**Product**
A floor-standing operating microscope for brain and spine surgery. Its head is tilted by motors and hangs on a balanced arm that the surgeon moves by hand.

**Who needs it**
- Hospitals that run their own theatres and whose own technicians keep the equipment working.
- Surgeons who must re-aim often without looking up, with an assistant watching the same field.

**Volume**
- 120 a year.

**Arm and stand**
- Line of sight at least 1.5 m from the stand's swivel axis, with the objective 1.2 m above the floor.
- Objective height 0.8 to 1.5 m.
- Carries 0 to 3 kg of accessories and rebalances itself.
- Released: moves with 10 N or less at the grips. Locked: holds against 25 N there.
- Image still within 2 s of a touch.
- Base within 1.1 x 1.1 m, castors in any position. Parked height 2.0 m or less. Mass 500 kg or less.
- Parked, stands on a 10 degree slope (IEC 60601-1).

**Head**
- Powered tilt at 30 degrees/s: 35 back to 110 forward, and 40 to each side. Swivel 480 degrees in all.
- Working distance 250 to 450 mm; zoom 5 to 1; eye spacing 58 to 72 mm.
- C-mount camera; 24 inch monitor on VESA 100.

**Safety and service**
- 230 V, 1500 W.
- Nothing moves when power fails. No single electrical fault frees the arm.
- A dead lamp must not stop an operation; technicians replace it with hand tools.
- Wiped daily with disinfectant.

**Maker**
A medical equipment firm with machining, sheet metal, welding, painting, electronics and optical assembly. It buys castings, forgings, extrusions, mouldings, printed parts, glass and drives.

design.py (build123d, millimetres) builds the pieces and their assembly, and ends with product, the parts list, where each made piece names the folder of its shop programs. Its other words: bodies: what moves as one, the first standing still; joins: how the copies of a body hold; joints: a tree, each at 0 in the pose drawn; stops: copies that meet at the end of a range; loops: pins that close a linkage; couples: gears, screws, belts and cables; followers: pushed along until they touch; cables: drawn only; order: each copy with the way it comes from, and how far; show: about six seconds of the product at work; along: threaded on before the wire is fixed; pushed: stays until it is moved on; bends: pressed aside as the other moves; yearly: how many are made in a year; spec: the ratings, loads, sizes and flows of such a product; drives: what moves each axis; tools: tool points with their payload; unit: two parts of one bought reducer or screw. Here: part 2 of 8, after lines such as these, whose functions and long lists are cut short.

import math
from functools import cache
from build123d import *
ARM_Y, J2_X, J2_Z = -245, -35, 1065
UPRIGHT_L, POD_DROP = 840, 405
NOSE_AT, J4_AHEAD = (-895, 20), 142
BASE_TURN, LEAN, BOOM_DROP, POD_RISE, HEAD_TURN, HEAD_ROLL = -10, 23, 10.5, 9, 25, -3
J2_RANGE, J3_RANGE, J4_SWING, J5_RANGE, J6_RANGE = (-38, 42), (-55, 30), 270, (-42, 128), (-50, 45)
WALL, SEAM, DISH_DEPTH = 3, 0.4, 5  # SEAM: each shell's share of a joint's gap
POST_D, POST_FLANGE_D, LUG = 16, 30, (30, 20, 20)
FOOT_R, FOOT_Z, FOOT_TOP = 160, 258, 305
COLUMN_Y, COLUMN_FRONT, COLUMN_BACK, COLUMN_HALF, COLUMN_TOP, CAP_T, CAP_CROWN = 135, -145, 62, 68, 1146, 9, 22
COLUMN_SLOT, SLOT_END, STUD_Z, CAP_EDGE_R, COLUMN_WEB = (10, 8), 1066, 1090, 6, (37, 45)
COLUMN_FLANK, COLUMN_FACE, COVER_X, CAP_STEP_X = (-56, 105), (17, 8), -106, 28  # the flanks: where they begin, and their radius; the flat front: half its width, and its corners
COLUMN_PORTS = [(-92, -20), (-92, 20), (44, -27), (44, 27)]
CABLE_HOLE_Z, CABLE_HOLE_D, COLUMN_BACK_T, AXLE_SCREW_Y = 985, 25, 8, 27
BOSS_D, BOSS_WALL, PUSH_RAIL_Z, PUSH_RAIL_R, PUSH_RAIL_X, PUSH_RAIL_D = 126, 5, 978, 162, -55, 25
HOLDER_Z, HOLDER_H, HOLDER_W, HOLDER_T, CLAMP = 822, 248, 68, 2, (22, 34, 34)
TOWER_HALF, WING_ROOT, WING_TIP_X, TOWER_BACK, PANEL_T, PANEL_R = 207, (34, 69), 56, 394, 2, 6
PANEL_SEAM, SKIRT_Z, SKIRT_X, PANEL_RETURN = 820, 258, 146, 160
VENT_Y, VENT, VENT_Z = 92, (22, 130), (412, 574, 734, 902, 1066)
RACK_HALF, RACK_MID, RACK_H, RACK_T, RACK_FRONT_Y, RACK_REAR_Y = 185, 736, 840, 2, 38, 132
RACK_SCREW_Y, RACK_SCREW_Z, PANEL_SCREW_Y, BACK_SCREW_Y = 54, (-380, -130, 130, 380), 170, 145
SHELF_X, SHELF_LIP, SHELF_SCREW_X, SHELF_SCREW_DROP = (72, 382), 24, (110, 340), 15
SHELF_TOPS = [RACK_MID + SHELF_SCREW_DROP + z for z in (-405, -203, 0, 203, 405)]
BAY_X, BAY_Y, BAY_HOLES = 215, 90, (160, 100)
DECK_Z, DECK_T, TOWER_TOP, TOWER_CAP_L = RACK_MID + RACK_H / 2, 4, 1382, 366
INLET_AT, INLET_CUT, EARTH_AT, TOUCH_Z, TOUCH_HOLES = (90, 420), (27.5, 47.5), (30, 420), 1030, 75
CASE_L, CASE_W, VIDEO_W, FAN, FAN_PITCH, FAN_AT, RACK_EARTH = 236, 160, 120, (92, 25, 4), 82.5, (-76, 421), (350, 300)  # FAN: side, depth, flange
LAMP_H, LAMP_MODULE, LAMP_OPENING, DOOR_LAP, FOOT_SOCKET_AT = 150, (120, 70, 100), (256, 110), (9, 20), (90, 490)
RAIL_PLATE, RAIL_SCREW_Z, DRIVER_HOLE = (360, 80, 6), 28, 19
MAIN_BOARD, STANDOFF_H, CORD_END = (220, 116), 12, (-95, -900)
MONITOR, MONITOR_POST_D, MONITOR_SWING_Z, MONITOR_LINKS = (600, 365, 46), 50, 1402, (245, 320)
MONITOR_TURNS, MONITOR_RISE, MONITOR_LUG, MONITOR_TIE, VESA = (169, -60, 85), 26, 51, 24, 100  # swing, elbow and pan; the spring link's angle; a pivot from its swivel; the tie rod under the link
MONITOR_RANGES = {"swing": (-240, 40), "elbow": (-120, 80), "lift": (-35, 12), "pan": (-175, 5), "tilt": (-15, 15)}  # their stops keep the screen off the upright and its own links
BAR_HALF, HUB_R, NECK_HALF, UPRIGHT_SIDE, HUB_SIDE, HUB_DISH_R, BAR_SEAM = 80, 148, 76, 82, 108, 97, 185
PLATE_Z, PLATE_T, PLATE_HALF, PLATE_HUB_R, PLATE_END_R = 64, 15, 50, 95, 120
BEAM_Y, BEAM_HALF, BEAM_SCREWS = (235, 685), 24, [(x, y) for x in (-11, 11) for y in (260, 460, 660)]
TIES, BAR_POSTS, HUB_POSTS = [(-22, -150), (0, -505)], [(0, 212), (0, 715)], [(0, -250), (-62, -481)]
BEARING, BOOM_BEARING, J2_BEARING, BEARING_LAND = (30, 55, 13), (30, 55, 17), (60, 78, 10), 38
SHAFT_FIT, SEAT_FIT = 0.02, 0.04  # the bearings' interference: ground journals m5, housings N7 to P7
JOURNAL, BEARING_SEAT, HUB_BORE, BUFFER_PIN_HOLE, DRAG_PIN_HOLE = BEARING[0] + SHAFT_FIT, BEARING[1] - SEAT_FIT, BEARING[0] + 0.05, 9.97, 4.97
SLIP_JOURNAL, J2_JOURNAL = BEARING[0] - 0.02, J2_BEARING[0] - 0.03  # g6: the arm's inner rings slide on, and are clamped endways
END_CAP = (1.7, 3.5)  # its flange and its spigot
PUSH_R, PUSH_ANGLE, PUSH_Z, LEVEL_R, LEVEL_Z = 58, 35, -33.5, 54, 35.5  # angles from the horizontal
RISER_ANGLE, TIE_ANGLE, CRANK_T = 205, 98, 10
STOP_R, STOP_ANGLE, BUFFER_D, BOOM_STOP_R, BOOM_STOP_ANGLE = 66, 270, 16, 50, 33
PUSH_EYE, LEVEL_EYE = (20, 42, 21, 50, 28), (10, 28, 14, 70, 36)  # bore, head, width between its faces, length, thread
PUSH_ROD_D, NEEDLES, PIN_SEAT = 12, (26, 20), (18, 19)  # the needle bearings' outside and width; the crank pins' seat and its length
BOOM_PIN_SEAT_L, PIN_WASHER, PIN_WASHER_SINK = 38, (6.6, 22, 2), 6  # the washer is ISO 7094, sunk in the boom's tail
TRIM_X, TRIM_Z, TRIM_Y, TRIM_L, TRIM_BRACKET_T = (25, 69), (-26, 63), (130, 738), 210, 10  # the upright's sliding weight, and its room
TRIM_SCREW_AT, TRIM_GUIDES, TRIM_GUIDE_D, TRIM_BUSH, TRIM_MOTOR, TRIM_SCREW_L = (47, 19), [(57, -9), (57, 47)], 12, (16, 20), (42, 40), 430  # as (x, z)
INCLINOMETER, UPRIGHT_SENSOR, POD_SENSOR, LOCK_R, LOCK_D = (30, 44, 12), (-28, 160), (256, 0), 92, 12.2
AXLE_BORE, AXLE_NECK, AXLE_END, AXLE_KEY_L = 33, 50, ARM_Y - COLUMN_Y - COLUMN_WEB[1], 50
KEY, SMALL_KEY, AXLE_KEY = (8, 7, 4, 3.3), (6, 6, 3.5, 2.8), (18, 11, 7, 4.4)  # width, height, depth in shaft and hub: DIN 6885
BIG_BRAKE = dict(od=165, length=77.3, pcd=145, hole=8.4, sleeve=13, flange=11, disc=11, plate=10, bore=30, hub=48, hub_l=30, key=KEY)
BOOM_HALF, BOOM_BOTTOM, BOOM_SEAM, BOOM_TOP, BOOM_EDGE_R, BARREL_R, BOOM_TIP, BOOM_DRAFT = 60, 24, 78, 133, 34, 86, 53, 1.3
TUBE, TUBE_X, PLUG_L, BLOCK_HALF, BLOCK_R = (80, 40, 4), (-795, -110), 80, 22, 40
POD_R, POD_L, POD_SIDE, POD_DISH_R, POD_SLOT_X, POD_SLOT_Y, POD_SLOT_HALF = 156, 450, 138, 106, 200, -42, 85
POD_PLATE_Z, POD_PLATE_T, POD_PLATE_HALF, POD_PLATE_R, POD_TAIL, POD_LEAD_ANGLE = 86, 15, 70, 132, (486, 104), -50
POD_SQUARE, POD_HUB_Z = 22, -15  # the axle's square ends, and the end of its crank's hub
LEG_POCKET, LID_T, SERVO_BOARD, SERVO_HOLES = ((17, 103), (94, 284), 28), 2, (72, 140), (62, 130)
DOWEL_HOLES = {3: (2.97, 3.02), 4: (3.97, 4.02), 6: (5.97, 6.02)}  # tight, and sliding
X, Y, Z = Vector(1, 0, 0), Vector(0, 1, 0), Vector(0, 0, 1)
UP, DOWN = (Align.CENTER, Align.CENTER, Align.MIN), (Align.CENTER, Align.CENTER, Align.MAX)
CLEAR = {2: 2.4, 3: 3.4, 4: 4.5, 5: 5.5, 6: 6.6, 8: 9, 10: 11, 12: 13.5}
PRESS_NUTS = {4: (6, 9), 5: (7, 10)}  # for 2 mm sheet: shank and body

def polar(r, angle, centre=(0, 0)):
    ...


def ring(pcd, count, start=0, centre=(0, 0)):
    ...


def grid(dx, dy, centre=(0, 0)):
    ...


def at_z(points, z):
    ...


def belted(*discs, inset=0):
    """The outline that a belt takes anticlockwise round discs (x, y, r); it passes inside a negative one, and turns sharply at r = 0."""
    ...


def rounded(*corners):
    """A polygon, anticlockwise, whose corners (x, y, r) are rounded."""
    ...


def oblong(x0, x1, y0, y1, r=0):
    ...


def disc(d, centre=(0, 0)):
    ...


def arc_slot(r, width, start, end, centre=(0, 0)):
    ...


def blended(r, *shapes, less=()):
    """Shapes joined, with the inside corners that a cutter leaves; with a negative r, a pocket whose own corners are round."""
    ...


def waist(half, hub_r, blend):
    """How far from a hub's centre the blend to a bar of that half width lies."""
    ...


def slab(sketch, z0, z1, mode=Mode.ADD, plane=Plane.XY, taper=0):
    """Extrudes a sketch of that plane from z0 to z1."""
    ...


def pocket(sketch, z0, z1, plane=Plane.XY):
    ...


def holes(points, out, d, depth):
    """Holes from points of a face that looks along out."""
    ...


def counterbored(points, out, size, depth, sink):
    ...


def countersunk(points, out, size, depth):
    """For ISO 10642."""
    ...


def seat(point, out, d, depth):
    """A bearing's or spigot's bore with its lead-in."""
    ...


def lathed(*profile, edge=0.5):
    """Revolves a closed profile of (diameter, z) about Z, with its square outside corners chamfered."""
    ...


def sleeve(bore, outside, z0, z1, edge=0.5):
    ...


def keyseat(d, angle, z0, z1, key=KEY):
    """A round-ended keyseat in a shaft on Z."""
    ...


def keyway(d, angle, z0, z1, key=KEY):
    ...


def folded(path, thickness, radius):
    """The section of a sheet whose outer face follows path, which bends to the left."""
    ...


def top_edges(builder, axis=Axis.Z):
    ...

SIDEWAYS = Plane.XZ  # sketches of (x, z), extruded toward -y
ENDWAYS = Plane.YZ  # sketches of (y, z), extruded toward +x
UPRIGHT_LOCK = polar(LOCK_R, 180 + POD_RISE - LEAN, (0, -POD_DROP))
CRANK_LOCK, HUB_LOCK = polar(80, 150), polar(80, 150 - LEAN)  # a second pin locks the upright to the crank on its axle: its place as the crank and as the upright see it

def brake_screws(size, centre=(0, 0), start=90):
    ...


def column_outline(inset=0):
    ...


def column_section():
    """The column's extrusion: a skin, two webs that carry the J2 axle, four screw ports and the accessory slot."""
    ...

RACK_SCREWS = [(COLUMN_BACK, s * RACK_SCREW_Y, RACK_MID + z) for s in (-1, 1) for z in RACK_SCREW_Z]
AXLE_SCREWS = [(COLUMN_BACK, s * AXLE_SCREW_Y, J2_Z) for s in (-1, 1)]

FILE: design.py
CABLE_HOLES = [(COLUMN_BACK, 0, z) for z in (CABLE_HOLE_Z, SHELF_TOPS[1] + 60)]
RAIL_PLATE_SCREWS = grid(2 * RACK_SCREW_Y, 2 * RAIL_SCREW_Z, (0, PUSH_RAIL_Z))
CLAMP_SCREWS = [(COLUMN_FRONT, 0, HOLDER_Z + z) for z in (-8, 8)]
COLUMN_NOSE = oblong(COLUMN_FRONT - 1, COVER_X, -COLUMN_HALF, COLUMN_HALF)  # above the slot, a cover takes its place


def make_column():
    with BuildPart() as column:
        slab(column_section(), FOOT_TOP, COLUMN_TOP)
        holes(at_z(COLUMN_PORTS, FOOT_TOP), -Z, 10, 30)
        holes([(J2_X, -COLUMN_HALF, J2_Z)], -Y, J2_BEARING[0], COLUMN_HALF + COLUMN_WEB[1] + 1)
        pocket(Pos(J2_X, J2_Z) * oblong(-J2_BEARING[0] / 2 - AXLE_KEY[3], 0, -AXLE_KEY[0] / 2, AXLE_KEY[0] / 2), COLUMN_WEB[0], COLUMN_HALF, SIDEWAYS)  # the axle's keyway
        holes(RACK_SCREWS + [(COLUMN_BACK, y, z) for y, z in RAIL_PLATE_SCREWS], X, 6, COLUMN_BACK_T)
        holes(AXLE_SCREWS, X, CLEAR[8], 32)
        holes(CABLE_HOLES, X, CABLE_HOLE_D, COLUMN_BACK_T)
        holes([(x + COLUMN_SLOT[1], y, z) for x, y, z in CLAMP_SCREWS], -X, 5, 10)
        pocket(COLUMN_NOSE, SLOT_END, COLUMN_TOP)
    return column.part


def make_column_cap():
    """Its crown stands in front of the tower's cap."""
    with BuildPart() as cap:
        slab(column_outline(), COLUMN_TOP, COLUMN_TOP + CAP_CROWN)
        fillet(top_edges(cap), CAP_EDGE_R)
        pocket(oblong(CAP_STEP_X, COLUMN_BACK, -COLUMN_HALF, COLUMN_HALF), COLUMN_TOP + CAP_T, COLUMN_TOP + CAP_CROWN)
        slab(oblong(-75.8, 30, 0.2 - COLUMN_WEB[0], COLUMN_WEB[0] - 0.2, 3), COLUMN_TOP - 5, COLUMN_TOP)  # its spigot
    return cap.part


def make_slot_end():
    """The cover at the column's head, which ends the slot and carries the stud."""
    with BuildPart() as cover:
        slab(column_outline() & COLUMN_NOSE, SLOT_END + SEAM, COLUMN_TOP)
        pocket(blended(-6.5, column_outline(6) & oblong(COLUMN_FRONT, COVER_X - 4, -COLUMN_HALF, COLUMN_HALF)), SLOT_END + 36, COLUMN_TOP)
        holes([(COLUMN_FRONT, 0, STUD_Z)], -X, 6.1, COLUMN_SLOT[1])
    return cover.part


def make_column_stud():
    with BuildPart() as stud:
        lathed((0, -7), (6, -7), (6, 0), (32, 0), (32, 8), (0, 8), edge=0.8)
    return stud.part


def make_slot_strip():
    with BuildPart() as strip:
        slab(oblong(COLUMN_FRONT + 2, COLUMN_FRONT + COLUMN_SLOT[1], -COLUMN_SLOT[0] / 2, COLUMN_SLOT[0] / 2), FOOT_TOP, SLOT_END - 0.5)
        holes(CLAMP_SCREWS, -X, CLEAR[5], COLUMN_SLOT[1])
    return strip.part


def make_holder_clamp():
    with BuildPart() as block:
        slab(oblong(-CLAMP[1] / 2, CLAMP[1] / 2, -CLAMP[2] / 2, CLAMP[2] / 2, 4), 0, CLAMP[0])
        counterbored([(0, y, CLAMP[0]) for y in (-8, 8)], Z, 5, CLAMP[0], 9)
    return block.part


def make_foot_switch_holder():
    """The foot switch hangs in its slot."""
    top, near = HOLDER_Z + CLAMP[2] / 2, 14
    low, far = top - HOLDER_H, near + HOLDER_W
    with BuildPart() as holder:
        slab(rounded((near, low, 8), (far, low, 8), (far, top, 8), (-15, top, 3), (-15, top - CLAMP[2], 3), (near, top - CLAMP[2], 3)), COLUMN_FRONT - HOLDER_T, COLUMN_FRONT, plane=ENDWAYS)
        holes(CLAMP_SCREWS, X, CLEAR[5], HOLDER_T)
        pocket(belted((near + 22, HOLDER_Z - 75, 5), (far - 14, HOLDER_Z - 75, 5)), COLUMN_FRONT - HOLDER_T, COLUMN_FRONT, ENDWAYS)
    return holder.part


COLUMN_PLANE = Plane((-J2_X, 0, ARM_Y - COLUMN_Y), x_dir=X, z_dir=Y)  # the column's section, seen from the J2 axle


def boss_tube(far=ARM_Y - COLUMN_Y + 46):
    """The sleeve between column and hub, along z from the upright's middle."""
    near, r = -HUB_SIDE - 2, BOSS_D / 2
    with BuildPart() as tube:
        with BuildSketch(Plane.XZ):
            add(rounded((r - BOSS_WALL, near, 0), (r - BOSS_WALL, far, 0), (r, far, 0), (r, near - 24, 40), (r + 17, near - 3, 0), (r + 17, near, 0)))
        revolve(axis=Axis.Z)
    return tube.part


def make_axle_boss():
    with BuildPart() as boss:
        add(boss_tube())
        pocket(column_outline(-0.1), -BOSS_D, BOSS_D, COLUMN_PLANE)
        holes([(*CRANK_LOCK, -HUB_SIDE - 2)], Z, LOCK_D + 2, 26)  # a notch in its rim lets the upright's service pin pass
    return boss.part


PUSH_RAIL_ENDS = [(COLUMN_BACK, s * PUSH_RAIL_R, PUSH_RAIL_Z) for s in (-1, 1)]


def make_push_rail():
    with BuildPart() as rail:
        with BuildLine(Plane.XY.offset(PUSH_RAIL_Z)) as path:
            Line((COLUMN_BACK, -PUSH_RAIL_R), (PUSH_RAIL_X, -PUSH_RAIL_R))
            ThreePointArc((PUSH_RAIL_X, -PUSH_RAIL_R), (PUSH_RAIL_X - PUSH_RAIL_R, 0), (PUSH_RAIL_X, PUSH_RAIL_R))
            Line((PUSH_RAIL_X, PUSH_RAIL_R), (COLUMN_BACK, PUSH_RAIL_R))
        with BuildSketch(Plane(PUSH_RAIL_ENDS[0], z_dir=X)):
            Circle(PUSH_RAIL_D / 2)
        sweep(path=path.line)
        holes(PUSH_RAIL_ENDS, X, 8, 26)
    return rail.part


def make_rail_plate():
    """Behind the rack's flanges, as (y, z): it takes the push rail's load to the column."""
    wide, high, thick = RAIL_PLATE
    with BuildPart() as plate:
        slab(oblong(-wide / 2, wide / 2, PUSH_RAIL_Z - high / 2, PUSH_RAIL_Z + high / 2, 4), 0, thick)
        holes([(0, CABLE_HOLE_Z, thick)], Z, CABLE_HOLE_D + 9, thick)
        countersunk(at_z(RAIL_PLATE_SCREWS, thick), Z, 6, thick)
        countersunk([(y, z, thick) for _, y, z in PUSH_RAIL_ENDS], Z, 8, thick)
    return plate.part


RACK_PATH = [(TOWER_BACK - PANEL_T, RACK_REAR_Y), (TOWER_BACK - PANEL_T, RACK_HALF), (COLUMN_BACK, RACK_HALF), (COLUMN_BACK, RACK_FRONT_Y)]
RACK_BEND_R = 2
PANEL_SCREW_Z, BACK_SCREW_Z = (-380, -130, 130, 380), (-360, -120, 120, 360)
SHELF_SCREWS = [(x, top - SHELF_SCREW_DROP) for top in SHELF_TOPS for x in SHELF_SCREW_X]
RACK_NUTS = [(RACK_PATH[0][0], y, z) for y, levels in ((PANEL_SCREW_Y, PANEL_SCREW_Z), (BACK_SCREW_Y, BACK_SCREW_Z)) for z in levels]
RACK_SLOTS = [(VENT_Y + 12 * k, z) for k in range(5) for z in (-250, 0, 250)]  # too narrow for a finger that comes through the vents


def make_rack_side():
    """The far side of the tower's rack; the near one is the same piece upside down."""
    with BuildPart() as side:
        slab(folded(RACK_PATH, RACK_T, RACK_BEND_R), -RACK_H / 2, RACK_H / 2)
        holes([(COLUMN_BACK, RACK_SCREW_Y, z) for z in RACK_SCREW_Z], -X, CLEAR[6], RACK_T)
        for s in (-1, 1):
            holes([(COLUMN_BACK, y, s * (z - RACK_MID)) for y, z in RAIL_PLATE_SCREWS if y > 0], -X, CLEAR[6], RACK_T)
            holes([(COLUMN_BACK, PUSH_RAIL_R, s * (PUSH_RAIL_Z - RACK_MID))], -X, CLEAR[8], RACK_T)
            holes([(RACK_PATH[0][0], PUSH_RAIL_R, s * (PUSH_RAIL_Z - RACK_MID))], X, DRIVER_HOLE, RACK_T)
        holes([(x, RACK_HALF, z - RACK_MID) for x, z in SHELF_SCREWS], Y, CLEAR[5], RACK_T)
        holes(RACK_NUTS, X, PRESS_NUTS[4][0], RACK_T)
        holes([(RACK_EARTH[0], RACK_HALF, s * RACK_EARTH[1]) for s in (-1, 1)], Y, CLEAR[6], RACK_T)
        for y, z in RACK_SLOTS:
            pocket(belted((y, z - 78, 3), (y, z + 78, 3)), COLUMN_BACK, COLUMN_BACK + RACK_T, ENDWAYS)
    return side.part


def bay_holes(side):
    return grid(*BAY_HOLES, (BAY_X, side * BAY_Y))


MIDDLE_HOLES = grid(BAY_HOLES[0], 2 * BAY_Y - BAY_HOLES[1], (BAY_X, 0))
OUTER_HOLES = grid(BAY_HOLES[0], 2 * BAY_Y + BAY_HOLES[1], (BAY_X, 0))
SHELF_HALF = RACK_HALF - RACK_T
SHELF_PATH = [(SHELF_HALF, -SHELF_LIP), (SHELF_HALF, 0), (-SHELF_HALF, 0), (-SHELF_HALF, -SHELF_LIP)]
SHELF_NOTCHES = [oblong(x - 30, x + 30, -30, 30, 8) for x in SHELF_X]


def make_shelf():
    with BuildPart() as shelf:
        slab(folded(SHELF_PATH, RACK_T, RACK_BEND_R), *SHELF_X, plane=ENDWAYS)
        holes(at_z(bay_holes(-1) + bay_holes(1), 0), Z, CLEAR[4], RACK_T)
        for s in (-1, 1):
            holes([(x, s * SHELF_HALF, -SHELF_SCREW_DROP) for x in SHELF_SCREW_X], Y * s, PRESS_NUTS[5][0], RACK_T)
        for notch in SHELF_NOTCHES:
            pocket(notch, -RACK_T, 0)
    return shelf.part


PANEL_PATH = [(TOWER_BACK, PANEL_RETURN), (TOWER_BACK, TOWER_HALF), (WING_TIP_X, TOWER_HALF), WING_ROOT]
PANEL_SPANS = {"lower": (FOOT_TOP + 1, PANEL_SEAM - 1), "upper": (PANEL_SEAM + 1, DECK_Z - 0.5)}
WING_WAY = (Vector(WING_TIP_X, TOWER_HALF) - Vector(*WING_ROOT)).normalized()
WING = Plane((*WING_ROOT, 0), x_dir=WING_WAY, z_dir=Vector(WING_WAY.Y, -WING_WAY.X))  # x along the wing, y up, z inward


def wing_cutouts(level):
    """The vent slots and the push rail's hole, on the wing."""
    low, high = PANEL_SPANS[level]
    u = VENT_Y - WING_ROOT[1]
    cuts = [oblong(u - VENT[0] / 2, u + VENT[0] / 2, z - VENT[1] / 2, z + VENT[1] / 2, 5) for z in VENT_Z if low < z < high]
    return cuts + [disc(PUSH_RAIL_D + 3, ((PUSH_RAIL_R - WING_ROOT[1]) / WING_WAY.Y, PUSH_RAIL_Z))] * (level == "upper")


def panel_screws(level):
    return [(TOWER_BACK, PANEL_SCREW_Y, RACK_MID + z) for z in PANEL_SCREW_Z if PANEL_SPANS[level][0] < RACK_MID + z < PANEL_SPANS[level][1]]


def tower_panel(level, side):
    low, high = PANEL_SPANS[level]
    with BuildPart() as panel:
        slab(folded(PANEL_PATH, PANEL_T, PANEL_R), SKIRT_Z if level == "lower" else low, high)
        pocket(oblong(0, SKIRT_X, 0, 300), SKIRT_Z, low)
        for cut in wing_cutouts(level):
            pocket(cut, -1, PANEL_T + 1, WING)
        holes(panel_screws(level), X, CLEAR[4], PANEL_T)
        if level == "upper":
            holes([(TOWER_BACK, PUSH_RAIL_R, PUSH_RAIL_Z)], X, DRIVER_HOLE + 2, PANEL_T)  # for the driver of the push rail's screw
        if side < 0:
            mirror(about=Plane.XZ, mode=Mode.REPLACE)
    return panel.part


def make_panel_lower_near():
    return tower_panel("lower", -1)


def make_panel_lower_far():
    return tower_panel("lower", 1)


def make_panel_upper_near():
    return tower_panel("upper", -1)


def make_panel_upper_far():
    return tower_panel("upper", 1)


BACK_SCREWS = [(s * BACK_SCREW_Y, RACK_MID + z) for s in (-1, 1) for z in BACK_SCREW_Z]
TOUCH_SCREWS, FAN_SCREWS = grid(TOUCH_HOLES, TOUCH_HOLES, (0, TOUCH_Z)), grid(FAN_PITCH, FAN_PITCH, FAN_AT)
LAMP_Z = SHELF_TOPS[2] + LAMP_H / 2
DOOR_SCREWS = grid(LAMP_OPENING[0] - 40, LAMP_OPENING[1] + DOOR_LAP[1], (0, LAMP_Z))


def lamp_opening(lap=(0, 0)):
    x, y = (size / 2 + more for size, more in zip(LAMP_OPENING, lap))
    return oblong(-x, x, LAMP_Z - y, LAMP_Z + y, 4)


def vent_slots(z, rows):
    with BuildSketch() as slots:
        with Locations((-66, z), (66, z)), GridLocations(1, 14, 1, rows):
            SlotOverall(104, 6)
    return slots.sketch


def make_back_panel():
    """Sketched as (y, z)."""
    with BuildPart() as panel:
        slab(oblong(1 - PANEL_RETURN, PANEL_RETURN - 1, SKIRT_Z, DECK_Z - 0.5, 2), 0, PANEL_T)
        for _, y, z in PUSH_RAIL_ENDS:
            slab(disc(DRIVER_HOLE, (y, z)), 0, PANEL_T)
        holes(at_z(BACK_SCREWS + TOUCH_SCREWS + FAN_SCREWS, PANEL_T), Z, CLEAR[4], PANEL_T)
        holes([(0, TOUCH_Z, PANEL_T)], Z, 16, PANEL_T)
        holes([(*EARTH_AT, PANEL_T)], Z, CLEAR[6], PANEL_T)
        pocket(Pos(*INLET_AT) * oblong(-INLET_CUT[0] / 2, INLET_CUT[0] / 2, -INLET_CUT[1] / 2, INLET_CUT[1] / 2, 1), 0, PANEL_T)  # IEC 60320 C14 inlet
        holes([(*FOOT_SOCKET_AT, PANEL_T)], Z, 16.2, PANEL_T)
        holes(at_z(DOOR_SCREWS, PANEL_T), Z, PRESS_NUTS[4][0], PANEL_T)
        pocket(lamp_opening(), 0, PANEL_T)
        pocket(vent_slots(SHELF_TOPS[1] + 70, 9), 0, PANEL_T)
        with BuildSketch():
            with Locations(FAN_AT):
                with GridLocations(1, 10, 1, 8):
                    SlotOverall(70, 6)
        extrude(amount=PANEL_T, mode=Mode.SUBTRACT)
    return panel.part


def make_lamp_door():
    """Both lamps' modules pull out behind it."""
    with BuildPart() as door:
        slab(lamp_opening(DOOR_LAP), 0, PANEL_T)
        holes(at_z(DOOR_SCREWS, PANEL_T), Z, CLEAR[4], PANEL_T)
        pocket(vent_slots(LAMP_Z, 8), 0, PANEL_T)
    return door.part


def make_foot_switch_socket():
    with BuildPart() as socket:
        lathed((0, -12), (16, -12), (16, 0), (19, 0), (19, 2), (16, 2), (16, 8), (13, 8), (13, -2), (0, -2), edge=0.3)
    return socket.part


DECK_LEADS, DECK_HOLE_D = (SHELF_X[0] + 16, 0, DECK_T), 20
CAP_LUGS = grid(150, 2 * (TOWER_HALF - WALL - LUG[1] / 2), (BAY_X, 0))


def make_tower_deck():
    half = [(TOWER_BACK + 4, TOWER_HALF, 10), (WING_TIP_X - 10, TOWER_HALF, 12), (WING_ROOT[0] - 3, WING_ROOT[1], 100)]
    with BuildPart() as deck:
        slab(rounded(*half, *[(x, -y, r) for x, y, r in half[::-1]]), 0, DECK_T)
        holes(at_z(OUTER_HOLES, DECK_T), Z, 4, DECK_T)
        holes(at_z(MIDDLE_HOLES, DECK_T), Z, CLEAR[4], DECK_T)
        holes(at_z(CAP_LUGS, DECK_T), Z, CLEAR[5], DECK_T)
        holes([DECK_LEADS], Z, DECK_HOLE_D, DECK_T)
    return deck.part


def grommet(hole, bore, wall):
    with BuildPart() as bush:
        lathed((bore, -wall), (hole + 0.6, -wall), (hole + 0.6, 0), (hole + 6, 0), (hole + 6, 3), (bore, 3), edge=0.8)
    return bush.part


def make_fan_frame():
    """It blows toward -z, past the struts that carry its motor."""
    side, depth, flange = FAN
    with BuildPart() as frame:
        for z in (0, depth - flange):
            slab(oblong(-side / 2, side / 2, -side / 2, side / 2, 4), z, z + flange)
        slab(disc(side - 0.4), 0, depth)
        holes([(0, 0, depth)], Z, side - 4, depth)
        holes(at_z(grid(FAN_PITCH, FAN_PITCH), depth), Z, 4.3, depth)
        slab(disc(48), 0, 3.2)
        with PolarLocations(side / 2 - 13, 3, -90):
            Box(24, 5, 3.2, align=UP)
    return frame.part


def make_fan_rotor():
    side, depth, _ = FAN
    with BuildPart() as rotor:
        slab(disc(48), 3.6, depth - 0.5)
        with PolarLocations(side / 2 - 15.5, 5), Locations((0, 0, depth / 2 + 1.5)):
            Box(21, 26, 1.2, rotation=(40, 0, 0))  # flat blades
    return rotor.part


def appliance(length, width, height, fan=0, pattern=BAY_HOLES):
    """A cased unit that stands on a shelf, with four M4 threads under it; its fan looks to +x."""
    with BuildPart() as case:
        slab(oblong(-length / 2, length / 2, -width / 2, width / 2, 5), 0, height)
        holes(at_z(grid(*pattern), 0), -Z, 4, 12)
        if fan:
            holes([(length / 2, 0, height / 2)], X, fan, 5)
            slab(disc(fan / 3, (0, height / 2)), length / 2 - 5, length / 2 - 1, plane=ENDWAYS)
        pocket(oblong(-width / 2 + 15, width / 2 - 15, 10, height - 10, 3), -length / 2, -length / 2 + 2, ENDWAYS)
    return case.part


def lamp_face(gap=0):
    return oblong(gap - LAMP_MODULE[1] / 2, LAMP_MODULE[1] / 2 - gap, (LAMP_H - LAMP_MODULE[2]) / 2 + gap, (LAMP_H + LAMP_MODULE[2]) / 2 - gap, 3)


def make_xenon_source():
    with BuildPart() as case:
        add(appliance(CASE_L, CASE_W, LAMP_H))
        pocket(lamp_face(), CASE_L / 2 - LAMP_MODULE[0], CASE_L / 2, ENDWAYS)
    return case.part


def make_lamp_module():
    """The bulb in its finned cooler, with a bow to pull it by."""
    with BuildPart() as module:
        slab(lamp_face(0.2), CASE_L / 2 - LAMP_MODULE[0], CASE_L / 2, plane=ENDWAYS)
        slab(oblong(CASE_L / 2 - 6, CASE_L / 2 + 24, LAMP_H / 2 - 40, LAMP_H / 2 + 40, 6), -4, 4, plane=SIDEWAYS)
        pocket(oblong(CASE_L / 2, CASE_L / 2 + 18, LAMP_H / 2 - 34, LAMP_H / 2 + 34), -4, 4, SIDEWAYS)
    return module.part


MIDDLE_PATTERN = (BAY_HOLES[0], 2 * BAY_Y - BAY_HOLES[1])


def make_isolation_transformer():
    with BuildPart() as toroid:
        lathed((0, 0), (226, 0), (226, 4), (210, 4), (210, 80), (190, 96), (70, 96), (60, 88), (0, 88))
        holes(at_z(grid(*MIDDLE_PATTERN), 0), -Z, 4, 12)
    return toroid.part


def bare_board(size, pattern, hole):
    with BuildPart() as board:
        slab(oblong(-size[0] / 2, size[0] / 2, -size[1] / 2, size[1] / 2, 2), 0, 1.6)
        holes(at_z(grid(*pattern), 1.6), Z, hole, 1.6)
    return board.part


def make_main_board():
    return bare_board(MAIN_BOARD, BAY_HOLES, 4.3)


def make_servo_board():
    return bare_board(SERVO_BOARD, SERVO_HOLES, 3.2)


def make_standoff():
    with BuildPart() as pillar:
        with BuildSketch():
            RegularPolygon(3.5, 6, major_radius=False)
            Circle(2, mode=Mode.SUBTRACT)
        extrude(amount=STANDOFF_H)
    return pillar.part


INLET_TABS = [(-4, 14), (4, 14), (0, -12)]  # live, neutral, earth


def make_mains_inlet():
    w, h = INLET_CUT
    with BuildPart() as inlet:
        slab(oblong(-15.5, 15.5, -25.75, 25.75, 2), 0, 3)
        slab(oblong(-w / 2, w / 2, -h / 2, h / 2, 1), -24, 0)
        slab(oblong(-w / 2 - 0.6, w / 2 + 0.6, -8, 8), -PANEL_T - 3, -PANEL_T)
        slab(oblong(-10, 10, 8, 21, 1), 3, 7)
        pocket(oblong(-12, 12, -22, -5, 2), -14, 3)
        with Locations(*at_z(INLET_TABS, -24)):
            Box(0.8, 4.8, 8, align=DOWN)
    return inlet.part


def make_mains_connector():
    with BuildPart() as plug:
        slab(oblong(-12, 12, -22, -5, 2), -14, 4)
        slab(oblong(-15, 15, -24, -3, 4), 4, 42, taper=4)
    return plug.part


def make_mains_plug():
    with BuildPart() as plug:
        lathed((0, 0), (12, 0), (15, 22), (34, 30), (36, 58), (0, 58))
        with Locations((-9.5, 0, 58), (9.5, 0, 58)):
            Cylinder(2.4, 19, align=UP)
    return plug.part


def make_earth_stud():
    """Equipotential pin of 6 mm, DIN 42801."""
    with BuildPart() as stud:
        lathed((0, -16), (6, -16), (6, 0), (14, 0), (14, 4), (6, 4), (6, 20), (0, 20))
    return stud.part


def hex_nut(d, flats, height):
    with BuildPart() as nut:
        with BuildSketch():
            RegularPolygon(flats / 2, 6, major_radius=False)
            Circle(d / 2, mode=Mode.SUBTRACT)
        extrude(amount=height)
    return nut.part


def make_touch_panel():
    with BuildPart() as panel:
        slab(oblong(-110, 110, -75, 75, 10), 0, 26)
        pocket(oblong(-95, 95, -58, 58, 2), 25, 26)
        holes(at_z(grid(TOUCH_HOLES, TOUCH_HOLES), 0), -Z, 4, 10)  # VESA 75
    return panel.part


def swivel_stem(at, turn):
    """The stem of one of the monitor arm's friction swivels, and its stop pin."""
    slab(disc(24, at[:2]), at[2], at[2] + 26)
    slab(disc(5, polar(18.5, turn, at[:2])), at[2], at[2] + 5)


def swivel_socket(name):
    low, high = MONITOR_RANGES[name]
    holes([(0, 0, 0)], -Z, 24.1, 26.2)
    pocket(arc_slot(18.5, 5.1, -high, -low), 0, 5.5)


def link_tongue(at, way):
    """The spring link and, in a slot under it, the tie rod turn on its pins; way points back to its swivel."""
    x, z = at
    slab(belted(*[(x + way * 40, z + 2, 8), (x, z, 15), (x, z - MONITOR_TIE, 9), (x + way * 40, z - MONITOR_TIE, 9)][::way]), -12, 12, plane=SIDEWAYS)
    pocket(oblong(x - 18, x + 18, z - 40, z - 7), -3.2, 3.2, SIDEWAYS)
    slab(disc(12, at), -23, 23, plane=SIDEWAYS)
    slab(disc(6, (x, z - MONITOR_TIE)), -4, 4, plane=SIDEWAYS)


def make_monitor_post():
    high = MONITOR_SWING_Z - DECK_Z - DECK_T
    with BuildPart() as post:
        slab(oblong(-92, 92, -52, 52, 10), 0, 14)
        slab(disc(MONITOR_POST_D), 14, high)
        swivel_stem((0, 0, high), MONITOR_TURNS[0])
        holes(at_z(grid(*MIDDLE_PATTERN), 0), -Z, 4, 12)
    return post.part


SWING_LINK_T, LIFT_Z, PAN_Z, TILT_AT = 34, 44, 8, (40, 18)  # the lift's pivot over the swing link, the pan's face over the link's far pivot, and the tilt's pivot from it
MONITOR_ELBOW = Pos(MONITOR_LINKS[0], 0, SWING_LINK_T) * Rot(0, 0, MONITOR_TURNS[1])
MONITOR_LIFT = MONITOR_ELBOW * Pos(MONITOR_LUG, 0, LIFT_Z) * Rot(0, -MONITOR_RISE, 0)
MONITOR_TIE_ROD = MONITOR_ELBOW * Pos(MONITOR_LUG, 0, LIFT_Z - MONITOR_TIE) * Rot(0, -MONITOR_RISE, 0)
MONITOR_WRIST = MONITOR_LIFT * Pos(MONITOR_LINKS[1], 0) * Rot(0, MONITOR_RISE, 0)
MONITOR_PAN = MONITOR_WRIST * Pos(MONITOR_LUG, 0, PAN_Z) * Rot(0, 0, MONITOR_TURNS[2])
MONITOR_TILT = MONITOR_PAN * Pos(TILT_AT[0], 0, TILT_AT[1])
VESA_AT = (26, -28)  # the screen's back, from the tilt's pivot, as (x, z)
MONITOR_HEAD = MONITOR_TILT * Pos(VESA_AT[0], 0, VESA_AT[1]) * ENDWAYS.location


def make_monitor_swing_link():
    with BuildPart() as link:
        slab(belted((0, 0, 28), (MONITOR_LINKS[0], 0, 28)), 0, SWING_LINK_T)
        fillet(top_edges(link), 3)
        swivel_socket("swing")
        swivel_stem((MONITOR_LINKS[0], 0, SWING_LINK_T), MONITOR_TURNS[1])
    return link.part


def make_monitor_elbow():
    with BuildPart() as elbow:
        slab(disc(MONITOR_POST_D), 0, LIFT_Z + 16)
        fillet(top_edges(elbow), 4)
        link_tongue((MONITOR_LUG, LIFT_Z), -1)
        slab(disc(5, polar(11.5, 90 + MONITOR_RISE, (MONITOR_LUG, LIFT_Z))), -17, 17, plane=SIDEWAYS)  # the lift's stop
        swivel_socket("elbow")
    return elbow.part


def make_monitor_spring_link():
    """A channel over the gas spring and the tie rod, which keeps the screen upright."""
    reach, (low, high) = MONITOR_LINKS[1], MONITOR_RANGES["lift"]
    with BuildPart() as link:
        slab(belted((0, 0, 22), (44, -22, 22), (reach - 50, -12, 22), (reach, 0, 22)), -22, 22, plane=SIDEWAYS)
        fillet([e for f in link.faces().filter_by(Axis.Y) for e in f.edges()], 4)
        pocket(oblong(-30, reach + 30, -50, 18) + oblong(-30, 0, 0, 30) + oblong(reach - 14, reach + 30, 0, 30), -12.3, 12.3, SIDEWAYS)
        for x in (0, reach):
            pocket(disc(12.1, (x, 0)), -22, 22, SIDEWAYS)
        pocket(arc_slot(11.5, 5.1, 90 - high, 90 - low), -17.3, 17.3, SIDEWAYS)
    return link.part


def make_monitor_tie_rod():
    with BuildPart() as rod:
        slab(belted((0, 0, 6), (MONITOR_LINKS[1], 0, 6)), -3, 3, plane=SIDEWAYS)
        for x in (0, MONITOR_LINKS[1]):
            pocket(disc(6.1, (x, 0)), -3, 3, SIDEWAYS)
    return rod.part


def make_monitor_wrist():
    with BuildPart() as wrist:
        slab(disc(MONITOR_POST_D, (MONITOR_LUG, 0)), -MONITOR_TIE - 12, PAN_Z)
        link_tongue((0, 0), 1)
        pocket(disc(MONITOR_POST_D + 4, (MONITOR_LUG, 0)), PAN_Z, PAN_Z + 20)
        swivel_stem((MONITOR_LUG, 0, PAN_Z), MONITOR_TURNS[2])
    return wrist.part


def make_monitor_pan_head():
    with BuildPart() as head:
        slab(disc(MONITOR_POST_D), 0, 34)
        slab(belted((10, TILT_AT[1], 14), (*TILT_AT, 14)), -12, 12, plane=SIDEWAYS)
        slab(disc(10, TILT_AT), -19, 19, plane=SIDEWAYS)
        slab(disc(4, polar(10, 0, TILT_AT)), -16, 16, plane=SIDEWAYS)  # the tilt's stop
        swivel_socket("pan")
    return head.part


def make_monitor_plate():
    x, (low, high), face = VESA_AT[0], MONITOR_RANGES["tilt"], Plane(MONITOR_TILT.inverse() * MONITOR_HEAD)
    with BuildPart() as plate:
        slab(belted((0, 0, 12), (x - 3, -20, 1), (x - 3, 20, 1)), -18, 18, plane=SIDEWAYS)
        pocket(oblong(-20, x - 4, -30, 30), -12, 12, SIDEWAYS)
        slab(oblong(-VESA / 2 - 9, VESA / 2 + 9, -VESA / 2 - 9, VESA / 2 + 9, 6), -4, 0, plane=face)
        holes([face.from_local_coords((*at, 0)) for at in grid(VESA, VESA)], X, CLEAR[4], 4)  # VESA 100
        pocket(disc(10.1), -18, 18, SIDEWAYS)
        pocket(arc_slot(10, 4.1, -high, -low), -16.3, 16.3, SIDEWAYS)
    return plate.part


def screen_outline():
    return oblong(28 - MONITOR[0] / 2, MONITOR[0] / 2 - 28, 42 - MONITOR[1] / 2, MONITOR[1] / 2 - 26)


def make_monitor_case():
    w, h, t = MONITOR
    with BuildPart() as case:
        slab(oblong(-w / 2 + 60, w / 2 - 60, -h / 2 + 40, h / 2 - 40, 20), 24, 0, taper=30)
        slab(rounded((-w / 2, 14 - h / 2, 12), (50 - w / 2, -h / 2, 60), (w / 2 - 50, -h / 2, 60), (w / 2, 14 - h / 2, 12), (w / 2, h / 2, 14), (-w / 2, h / 2, 14)), 24, t + 12)
        fillet(top_edges(case), 6)
        pocket(screen_outline(), t + 6, t + 12)
        holes(at_z(grid(VESA, VESA), 0), -Z, 4, 10)  # VESA 100
    return case.part


def make_monitor_screen():
    with BuildPart() as screen:
        slab(screen_outline(), MONITOR[2] + 6, MONITOR[2] + 9)
    return screen.part


HINGES = [(0, -POD_DROP), (0, 0), (0, UPRIGHT_L)]
ARM_BRAKES = [(HINGES[1], 270), (HINGES[0], 180)]  # J2's and the pod's, each with the angle of its first screw
PLATE_OUT = PLATE_Z + PLATE_T
BRAKE_HUB_Z = (PLATE_Z - BIG_BRAKE["flange"] - 29, PLATE_Z - BIG_BRAKE["flange"] - 1)
CRANK_Z = LEVEL_Z + LEVEL_EYE[2] / 2  # the face of a levelling crank that carries its rod
PUSH_FACE = PUSH_Z - PUSH_EYE[2] / 2
POD_STOP_ANGLE = PUSH_ANGLE + 180
SHAFT_END = PLATE_Z + BEARING[2] - END_CAP[1] - 0.3  # of the J2 axle and the elbow shaft
TRIM_BRACKET_Y, TRIM_BRACKET_SCREW_X = (TRIM_Y[0] - TRIM_BRACKET_T, TRIM_Y[1]), (31, 43)
TRIM_BRACKET_SCREWS = [(x, y + TRIM_BRACKET_T / 2) for y in TRIM_BRACKET_Y for x in TRIM_BRACKET_SCREW_X]


def sensor_screws(at=(0, 0)):
    return [(at[0], at[1] + s * (INCLINOMETER[1] / 2 - 5)) for s in (-1, 1)]

def upright_plate(side):
    """A side plate with the seats of all three hinges, on the outer (1) or inner (-1) side."""
    hub, low = waist(PLATE_HALF, PLATE_HUB_R, 40), POD_DROP - waist(PLATE_HALF, PLATE_END_R, 40)
    back = [(PLATE_HALF + 40, -low, -40), (PLATE_HALF + 40, -hub, -40), (0, 0, PLATE_HUB_R), (PLATE_HALF + 40, hub, -40)]
    inside, outside, out = side * PLATE_Z, side * PLATE_OUT, Z * side
    with BuildPart() as plate:
        slab(belted((0, -POD_DROP, PLATE_END_R), *back, (0, UPRIGHT_L, PLATE_HALF), *[(-x, y, r) for x, y, r in back[::-1]]), inside, outside)
        for at in HINGES:
            _, d, width = J2_BEARING if at == (0, 0) and side < 0 else BEARING
            seat((*at, inside), -out, d - SEAT_FIT, width)
            holes([(*at, inside)], -out, d - 8, PLATE_T)
        for y in (360, 560):
            pocket(belted((0, y - 50, 22), (0, y + 50, 22)), inside, outside)
        counterbored(at_z(BEAM_SCREWS, outside), out, 6, PLATE_T, 7)
        counterbored(at_z(TIES, outside), out, 8, PLATE_T, 9)
        holes(at_z(BAR_POSTS + HUB_POSTS, outside), out, POST_FLANGE_D + 2 if side > 0 else CLEAR[5], PLATE_T)
        if side > 0:
            holes(at_z([p for at, start in ARM_BRAKES for p in brake_screws(BIG_BRAKE, at, start)], outside), out, 8, PLATE_T)
            counterbored(at_z(TRIM_BRACKET_SCREWS, outside), out, 5, PLATE_T, 6)
            holes(at_z(sensor_screws(UPRIGHT_SENSOR), outside), out, 4, PLATE_T)
        else:
            pocket(arc_slot(STOP_R, BUFFER_D + 0.2, STOP_ANGLE - LEAN - J2_RANGE[1], STOP_ANGLE - LEAN - J2_RANGE[0]), inside, outside)
            pocket(arc_slot(STOP_R, BUFFER_D + 0.2, POD_STOP_ANGLE - LEAN + J3_RANGE[0], POD_STOP_ANGLE - LEAN + J3_RANGE[1], HINGES[0]), inside, outside)
            holes(at_z([UPRIGHT_LOCK, HUB_LOCK], outside), out, LOCK_D, PLATE_T)
    return plate.part


def make_upright_plate_outer():
    return upright_plate(1)


def make_upright_plate_inner():
    return upright_plate(-1)


def beam_section():
    """The upright's extrusion as (x, z): two cells, of which the inner one takes the cables."""
    cells = [oblong(4 - BEAM_HALF, BEAM_HALF - 4, z0, z1, 4) for z0, z1 in ((8 - PLATE_Z, -2), (2, PLATE_Z - 8))]
    return Face(oblong(-BEAM_HALF, BEAM_HALF, -PLATE_Z, PLATE_Z, 2).outer_wire(), [cell.outer_wire() for cell in cells])


def make_upright_beam():
    with BuildPart() as beam:
        slab(beam_section(), -BEAM_Y[1], -BEAM_Y[0], plane=SIDEWAYS)
        for side in (-1, 1):
            holes(at_z(BEAM_SCREWS, side * PLATE_Z), Z * side, 6, 8)
    return beam.part


def make_cable_clamp():
    """A rubber block, squeezed into the beam's inner cell as (x, z): its notch grips the harness."""
    with BuildPart() as block:
        slab(oblong(3.5 - BEAM_HALF, BEAM_HALF - 3.5, 7.5 - PLATE_Z, -1.5, 4.5), 0, 10)
        pocket(oblong(-BEAM_HALF - 6, -2, -40, -23, 3), 0, 10)
    return block.part


def make_tie_bar():
    with BuildPart() as bar:
        lathed((0, -PLATE_Z), (22, -PLATE_Z), (22, PLATE_Z), (0, PLATE_Z))
        for side in (-1, 1):
            holes([(0, 0, side * PLATE_Z)], Z * side, 8, 18)
    return bar.part


TRIM_TRAVEL, TRIM_MOTOR_SCREWS, TRIM_NUT_SCREWS = (TRIM_Y[1] - TRIM_Y[0] - TRIM_L) / 2, grid(31, 31, TRIM_SCREW_AT), ring(16, 2, 0, TRIM_SCREW_AT)
TRIM_SHAFT_HOLE, TRIM_NUT_SINK, TRIM_BEVEL = TRIM_GUIDE_D - 0.03, 7, (4, 17)


def make_trim_weight():
    """Sketched as (x, z) of the upright; its lower end is z = 0, and it reaches to -z."""
    (x0, x1), (z0, z1) = TRIM_X, TRIM_Z
    with BuildPart() as weight:
        slab(rounded((x0, z0, 0), (x1, z0, 0), (x1, z1 - TRIM_BEVEL[1], 0), (x1 - TRIM_BEVEL[0], z1, 0), (x0, z1, 0)), -TRIM_L, 0)
        holes(at_z(TRIM_GUIDES, 0), Z, TRIM_GUIDE_D + 1, TRIM_L)
        holes([(*TRIM_SCREW_AT, 0)], Z, 11, TRIM_L)
        for z, out in ((0, Z), (-TRIM_L, -Z)):
            holes(at_z(TRIM_GUIDES, z), out, *TRIM_BUSH)
        holes([(*TRIM_SCREW_AT, 0)], Z, 23, TRIM_NUT_SINK)
        holes(at_z(TRIM_NUT_SCREWS, -TRIM_NUT_SINK), Z, 3, 9)
    return weight.part


def make_trim_bracket():
    """Sketched like the weight. The lower one carries the motor, NEMA 17."""
    with BuildPart() as bracket:
        slab(oblong(TRIM_X[0], TRIM_X[1] - 3, TRIM_Z[0] + 4, PLATE_Z), -TRIM_BRACKET_T, 0)
        holes(at_z(TRIM_GUIDES, 0), Z, TRIM_SHAFT_HOLE, TRIM_BRACKET_T)
        holes([(*TRIM_SCREW_AT, 0)], Z, 22.1, TRIM_BRACKET_T)
        holes(at_z(TRIM_MOTOR_SCREWS, 0), Z, CLEAR[3], TRIM_BRACKET_T)
        holes(at_z(TRIM_MOTOR_SCREWS, -TRIM_BRACKET_T), -Z, 6, 4)
        holes([(x, PLATE_Z, -TRIM_BRACKET_T / 2) for x in TRIM_BRACKET_SCREW_X], Y, 5, 13)
    return bracket.part


def make_trim_bush():
    with BuildPart() as bush:
        sleeve(TRIM_GUIDE_D + 0.05, TRIM_BUSH[0] + 0.04, 0, TRIM_BUSH[1], 0.4)  # r7 outside
    return bush.part


def make_trim_motor():
    side, length = TRIM_MOTOR
    with BuildPart() as motor:
        slab(oblong(-side / 2, side / 2, -side / 2, side / 2, 4), 0, length)
        slab(disc(22), -2, 0)
        holes([(0, 0, -2)], -Z, 8.1, length - 2)
        holes(at_z(grid(31, 31), 0), -Z, 3, 5)
    return motor.part


def make_trim_screw():
    with BuildPart() as screw:
        lathed((0, -TRIM_SCREW_L), (8, -TRIM_SCREW_L), (8, TRIM_MOTOR[1] - 4.2), (0, TRIM_MOTOR[1] - 4.2))
    return screw.part


def make_trim_nut():
    with BuildPart() as nut:
        lathed((8.1, -11.5), (10.2, -11.5), (10.2, 0), (22, 0), (22, 3.5), (8.1, 3.5), edge=0.3)
        holes(at_z(ring(16, 4), 3.5), Z, 3.5, 3.5)
    return nut.part


def make_inclinometer():
    wide, long, high = INCLINOMETER
    with BuildPart() as sensor:
        slab(oblong(-wide / 2, wide / 2, -long / 2, long / 2, 3), 0, 4)
        slab(oblong(-wide / 2, wide / 2, 10 - long / 2, long / 2 - 10, 2), 4, high)
        holes(at_z(sensor_screws(), 4), Z, CLEAR[4], 4)
    return sensor.part


def shell_post(length):
    """Its flange is bonded into one shell; the other shell's screw draws its end onto the frame."""
    with BuildPart() as post:
        lathed((0, 0), (POST_D, 0), (POST_D, length - 3), (POST_FLANGE_D, length - 3), (POST_FLANGE_D, length), (0, length))
        holes([(0, 0, 0)], -Z, 5, 16)
    return post.part


def make_upright_post():
    return shell_post(PLATE_Z + UPRIGHT_SIDE - WALL)


def make_boom_post():
    return shell_post(BOOM_TOP - BOOM_BOTTOM - 2 * WALL - TUBE[2])


def make_pod_post():
    return shell_post(POD_PLATE_Z + POD_SIDE - WALL)


def make_pod_spacer():
    with BuildPart() as spacer:
        sleeve(CLEAR[5], 24, 0, POD_SIDE - WALL - POD_PLATE_Z - POD_PLATE_T)
    return spacer.part


AXLE_COLUMN = ARM_Y - COLUMN_Y  # the column's middle, along the J2 axle
AXLE_KEY_Z = [AXLE_COLUMN + (COLUMN_WEB[0] + COLUMN_HALF + end * AXLE_KEY_L) / 2 for end in (-1, 1)]  # across the column's near web and skin
FIXED_CRANK_Z = (-PLATE_Z, -48)
CRANK_DOWEL_ANGLES, CRANK_DOWEL_Z = (0, 60), (1 - PLATE_Z - 48) / 2  # they carry the service pin's load from the crank to the axle


def make_j2_axle():
    """Keyed and screwed in the column. The cables enter from below, run through it and leave toward the upright."""
    shoulder = BRAKE_HUB_Z[0] - 1
    with BuildPart() as axle:
        lathed((AXLE_BORE, AXLE_END), (J2_JOURNAL, AXLE_END), (J2_JOURNAL, -PLATE_Z), (AXLE_NECK, -PLATE_Z), (AXLE_NECK, -16), (46, -16),
               (46, shoulder), (SLIP_JOURNAL, shoulder), (SLIP_JOURNAL, SHAFT_END), (0, SHAFT_END), (0, -10), (AXLE_BORE, -10))
        holes([(0, 0, SHAFT_END)], Z, 8, 18)
        keyseat(30, 90, *BRAKE_HUB_Z)
        keyseat(AXLE_NECK, 270, FIXED_CRANK_Z[0] + 1, FIXED_CRANK_Z[1] - 1)
        for angle in CRANK_DOWEL_ANGLES:
            holes([(*polar(AXLE_NECK / 2 + 1, angle), CRANK_DOWEL_Z)], Vector(*polar(1, angle)), DOWEL_HOLES[6][0], 11)
        keyseat(J2_BEARING[0], 180, *AXLE_KEY_Z, AXLE_KEY)
        pocket(oblong(-12, 12, -47, -11, 10), -40, 0, SIDEWAYS)
        pocket(oblong(-12, 12, AXLE_COLUMN - 26, AXLE_COLUMN + 30, 10), 0, 40, SIDEWAYS)
        holes([(J2_BEARING[0] / 2, 0, AXLE_COLUMN + s * AXLE_SCREW_Y) for s in (-1, 1)], X, 8, 18)
    return axle.part


def make_end_cap():
    """It clamps a bearing's inner ring, whose face is z = 0, and all that lies behind it on the shaft."""
    flange, spigot = END_CAP
    with BuildPart() as cap:
        lathed((0, -spigot), (SLIP_JOURNAL - 0.03, -spigot), (SLIP_JOURNAL - 0.03, 0), (BEARING_LAND, 0), (BEARING_LAND, flange), (0, flange), edge=0.4)
        countersunk([(0, 0, flange)], Z, 8, flange + spigot)
    return cap.part


def shaft_spacer(length):
    """It closes the clamped stack between inner rings and hubs, so that no screw's pull crosses balls or rollers."""
    with BuildPart() as spacer:
        sleeve(30.1, BEARING_LAND - 1, 0, length)
    return spacer.part


def make_boom_bearing_spacer():
    return shaft_spacer(2 * (BLOCK_HALF - BOOM_BEARING[2]))


def make_nose_bearing_spacer():
    return shaft_spacer(2 * (BLOCK_HALF - BEARING[2]))


def make_brake_spacer():
    return shaft_spacer(BIG_BRAKE["flange"])


def make_crank_spacer():
    return shaft_spacer(BRAKE_HUB_Z[0] - 1 - POD_HUB_Z)


def make_fixed_crank():
    """Keyed and pinned to the J2 axle, it anchors the levelling linkage, carries J2's buffer and takes the upright's service pin."""
    pin, stop = polar(LEVEL_R, RISER_ANGLE), polar(STOP_R, STOP_ANGLE)
    with BuildPart() as crank:
        slab(belted((0, 0, 37), (*CRANK_LOCK, 14), (*pin, 14), (*stop, 13)), FIXED_CRANK_Z[0] + 1, FIXED_CRANK_Z[1])
        slab(disc(66), FIXED_CRANK_Z[0], FIXED_CRANK_Z[0] + 1)
        slab(disc(20, pin), FIXED_CRANK_Z[1], -CRANK_Z)
        seat((0, 0, FIXED_CRANK_Z[0]), -Z, AXLE_NECK + 0.03, 16)
        keyway(AXLE_NECK, 270, *FIXED_CRANK_Z)
        holes([(*pin, -CRANK_Z)], Z, 10, PLATE_Z - CRANK_Z)
        holes([(*stop, FIXED_CRANK_Z[1])], Z, BUFFER_PIN_HOLE, 16)
        holes([(*CRANK_LOCK, FIXED_CRANK_Z[0] + 1)], -Z, LOCK_D, 12)
        for angle in CRANK_DOWEL_ANGLES:
            holes([(*polar(38, angle), CRANK_DOWEL_Z)], Vector(*polar(1, angle)), DOWEL_HOLES[6][0], 14)
    return crank.part


def make_buffer():
    with BuildPart() as rubber:
        sleeve(9.7, BUFFER_D, 0, 12, 0)
    return rubber.part


def dowel(d, length):
    with BuildPart() as pin:
        lathed((0, 0), (d, 0), (d, length), (0, length), edge=d / 10)
    return pin.part


CRANK_KEY_Z = (PLATE_Z - 19.5, PLATE_Z - 1.5)


def make_elbow_shaft():
    """J3's shaft: with its two cranks it is the elbow link, and stays level."""
    with BuildPart() as shaft:
        lathed((0, -SHAFT_END), (SLIP_JOURNAL, -SHAFT_END), (SLIP_JOURNAL, SHAFT_END), (0, SHAFT_END))
        for side in (-1, 1):
            holes([(0, 0, side * SHAFT_END)], Z * side, 8, 18)
        keyseat(30, TIE_ANGLE, *CRANK_KEY_Z)
        keyseat(30, RISER_ANGLE, -CRANK_KEY_Z[1], -CRANK_KEY_Z[0])
    return shaft.part


def make_level_crank():
    with BuildPart() as crank:
        slab(belted((0, 0, 25), (LEVEL_R, 0, 13)), CRANK_Z, CRANK_Z + CRANK_T)
        slab(disc(50), CRANK_Z + CRANK_T, PLATE_Z - 1)
        slab(disc(BEARING_LAND + 3), PLATE_Z - 1, PLATE_Z)
        seat((0, 0, CRANK_Z), -Z, HUB_BORE, PLATE_Z - CRANK_Z)
        keyway(30, 0, CRANK_Z, PLATE_Z)
        holes([(LEVEL_R, 0, CRANK_Z)], -Z, 10, CRANK_T)
    return crank.part


def make_hinge_spacer():
    with BuildPart() as spacer:
        sleeve(30.1, BEARING_LAND, BLOCK_HALF, CRANK_Z)
    return spacer.part


def rod_eye(size):
    """A lined rod end, its shank along +x."""
    bore, head, width, length, _ = size
    with BuildPart() as eye:
        sleeve(head - 12 + 0.1, head, 2 - width / 2, width / 2 - 2)
        holes([(0, 0, 2.05)], Z, head - 9 + 0.1, 4.1)
        add(Solid.make_cylinder(bore / 2, length - head / 2 + 4, ENDWAYS.offset(head / 2 - 4)))
    return eye.part


def rod_eye_ring(size):
    bore, head, width = size[:3]
    with BuildPart() as race:
        sleeve(bore, head - 12, -width / 2, width / 2, 0.3)
        sleeve(bore, head - 9, -2, 2, 0)  # the ball's crown
    return race.part


TIE_L, TIE_SLOPE = math.hypot(*NOSE_AT), math.degrees(math.atan2(NOSE_AT[1], NOSE_AT[0]))


def rod_start(size):
    return size[3] - 1.5 * size[0]


def jam_nut(d, at):
    """It locks an eye on its rod, with its flats toward the cranks; at is its face toward the eye."""
    return ENDWAYS.offset(at).location * hex_nut(d, *JAM_NUTS[d])


JAM_NUTS = {12: (18, 6), 10: (16, 5)}  # ISO 4035: flats and height
LEVEL_TUBE, PUSH_ROD_START, PUSH_THREAD = (15, 3.5), PUSH_EYE[3] - 22, 40


def make_push_eye():
    """The push rod pulls with up to 6.8 kN; the eye's needle bearing is rated 26.5 kN at rest."""
    _, head, _, length, thread = PUSH_EYE
    outside, width = NEEDLES
    with BuildPart() as eye:
        slab(belted((0, 0, head / 2), (length - 3, -9, 3), (length - 3, 9, 3)), -width / 2, width / 2)
        seat((0, 0, width / 2), Z, outside - 0.03, width)
        holes([(length, 0, 0)], X, PUSH_ROD_D, thread)
    return eye.part


def make_needle_bearing():
    """Cup and needles as one ring."""
    with BuildPart() as bearing:
        sleeve(PUSH_EYE[0] + 0.04, NEEDLES[0], -NEEDLES[1] / 2, NEEDLES[1] / 2, 0.6)
    return bearing.part


CRANK_PIN_SEAT = PIN_SEAT[0] + 0.04


def make_crank_pin(length=PIN_SEAT[1]):
    """Case-hardened and ground for the needles; it is pressed into its crank, whose face is z = 0."""
    d, _, width = PUSH_EYE[:3]
    with BuildPart() as pin:
        lathed((0, -length), (CRANK_PIN_SEAT, -length), (CRANK_PIN_SEAT, 0), (d, 0), (d, width), (30, width), (30, width + 4), (0, width + 4))
    return pin.part


def make_boom_pin():
    """A crank pin with a long seat for the aluminium tail. A screw in its soft end and a washer keep it there."""
    with BuildPart() as pin:
        add(make_crank_pin(BOOM_PIN_SEAT_L))
        holes([(0, 0, -BOOM_PIN_SEAT_L)], -Z, 6, 15)
    return pin.part


def link_rod(centres, size, tube):
    """A tube, tapped at both ends for its rod ends, along z from the first eye."""
    start, thread = rod_start(size), size[0]
    with BuildPart() as rod:
        sleeve(tube[0] - 2 * tube[1], tube[0], start, centres - start, 0)
        holes([(0, 0, start)], -Z, thread, 2 * thread)
        holes([(0, 0, centres - start)], Z, thread, 2 * thread)
    return rod.part


def make_push_rod():
    with BuildPart() as rod:
        lathed((0, PUSH_ROD_START), (PUSH_ROD_D, PUSH_ROD_START), (PUSH_ROD_D, UPRIGHT_L + POD_DROP - PUSH_ROD_START), (0, UPRIGHT_L + POD_DROP - PUSH_ROD_START), edge=0)
    return rod.part


def make_riser_rod():
    return link_rod(UPRIGHT_L, LEVEL_EYE, LEVEL_TUBE)


def make_tie_rod():
    return link_rod(TIE_L, LEVEL_EYE, LEVEL_TUBE)


TUBE_Y = BOOM_TOP - WALL - TUBE[0] / 2
PLUG_SCREWS = [(x, TUBE_Y) for x in (20, PLUG_L - 20)]
PLUG_HALF = (TUBE[0] / 2 - TUBE[2] - 0.1, TUBE[1] / 2 - TUBE[2] - 0.1)
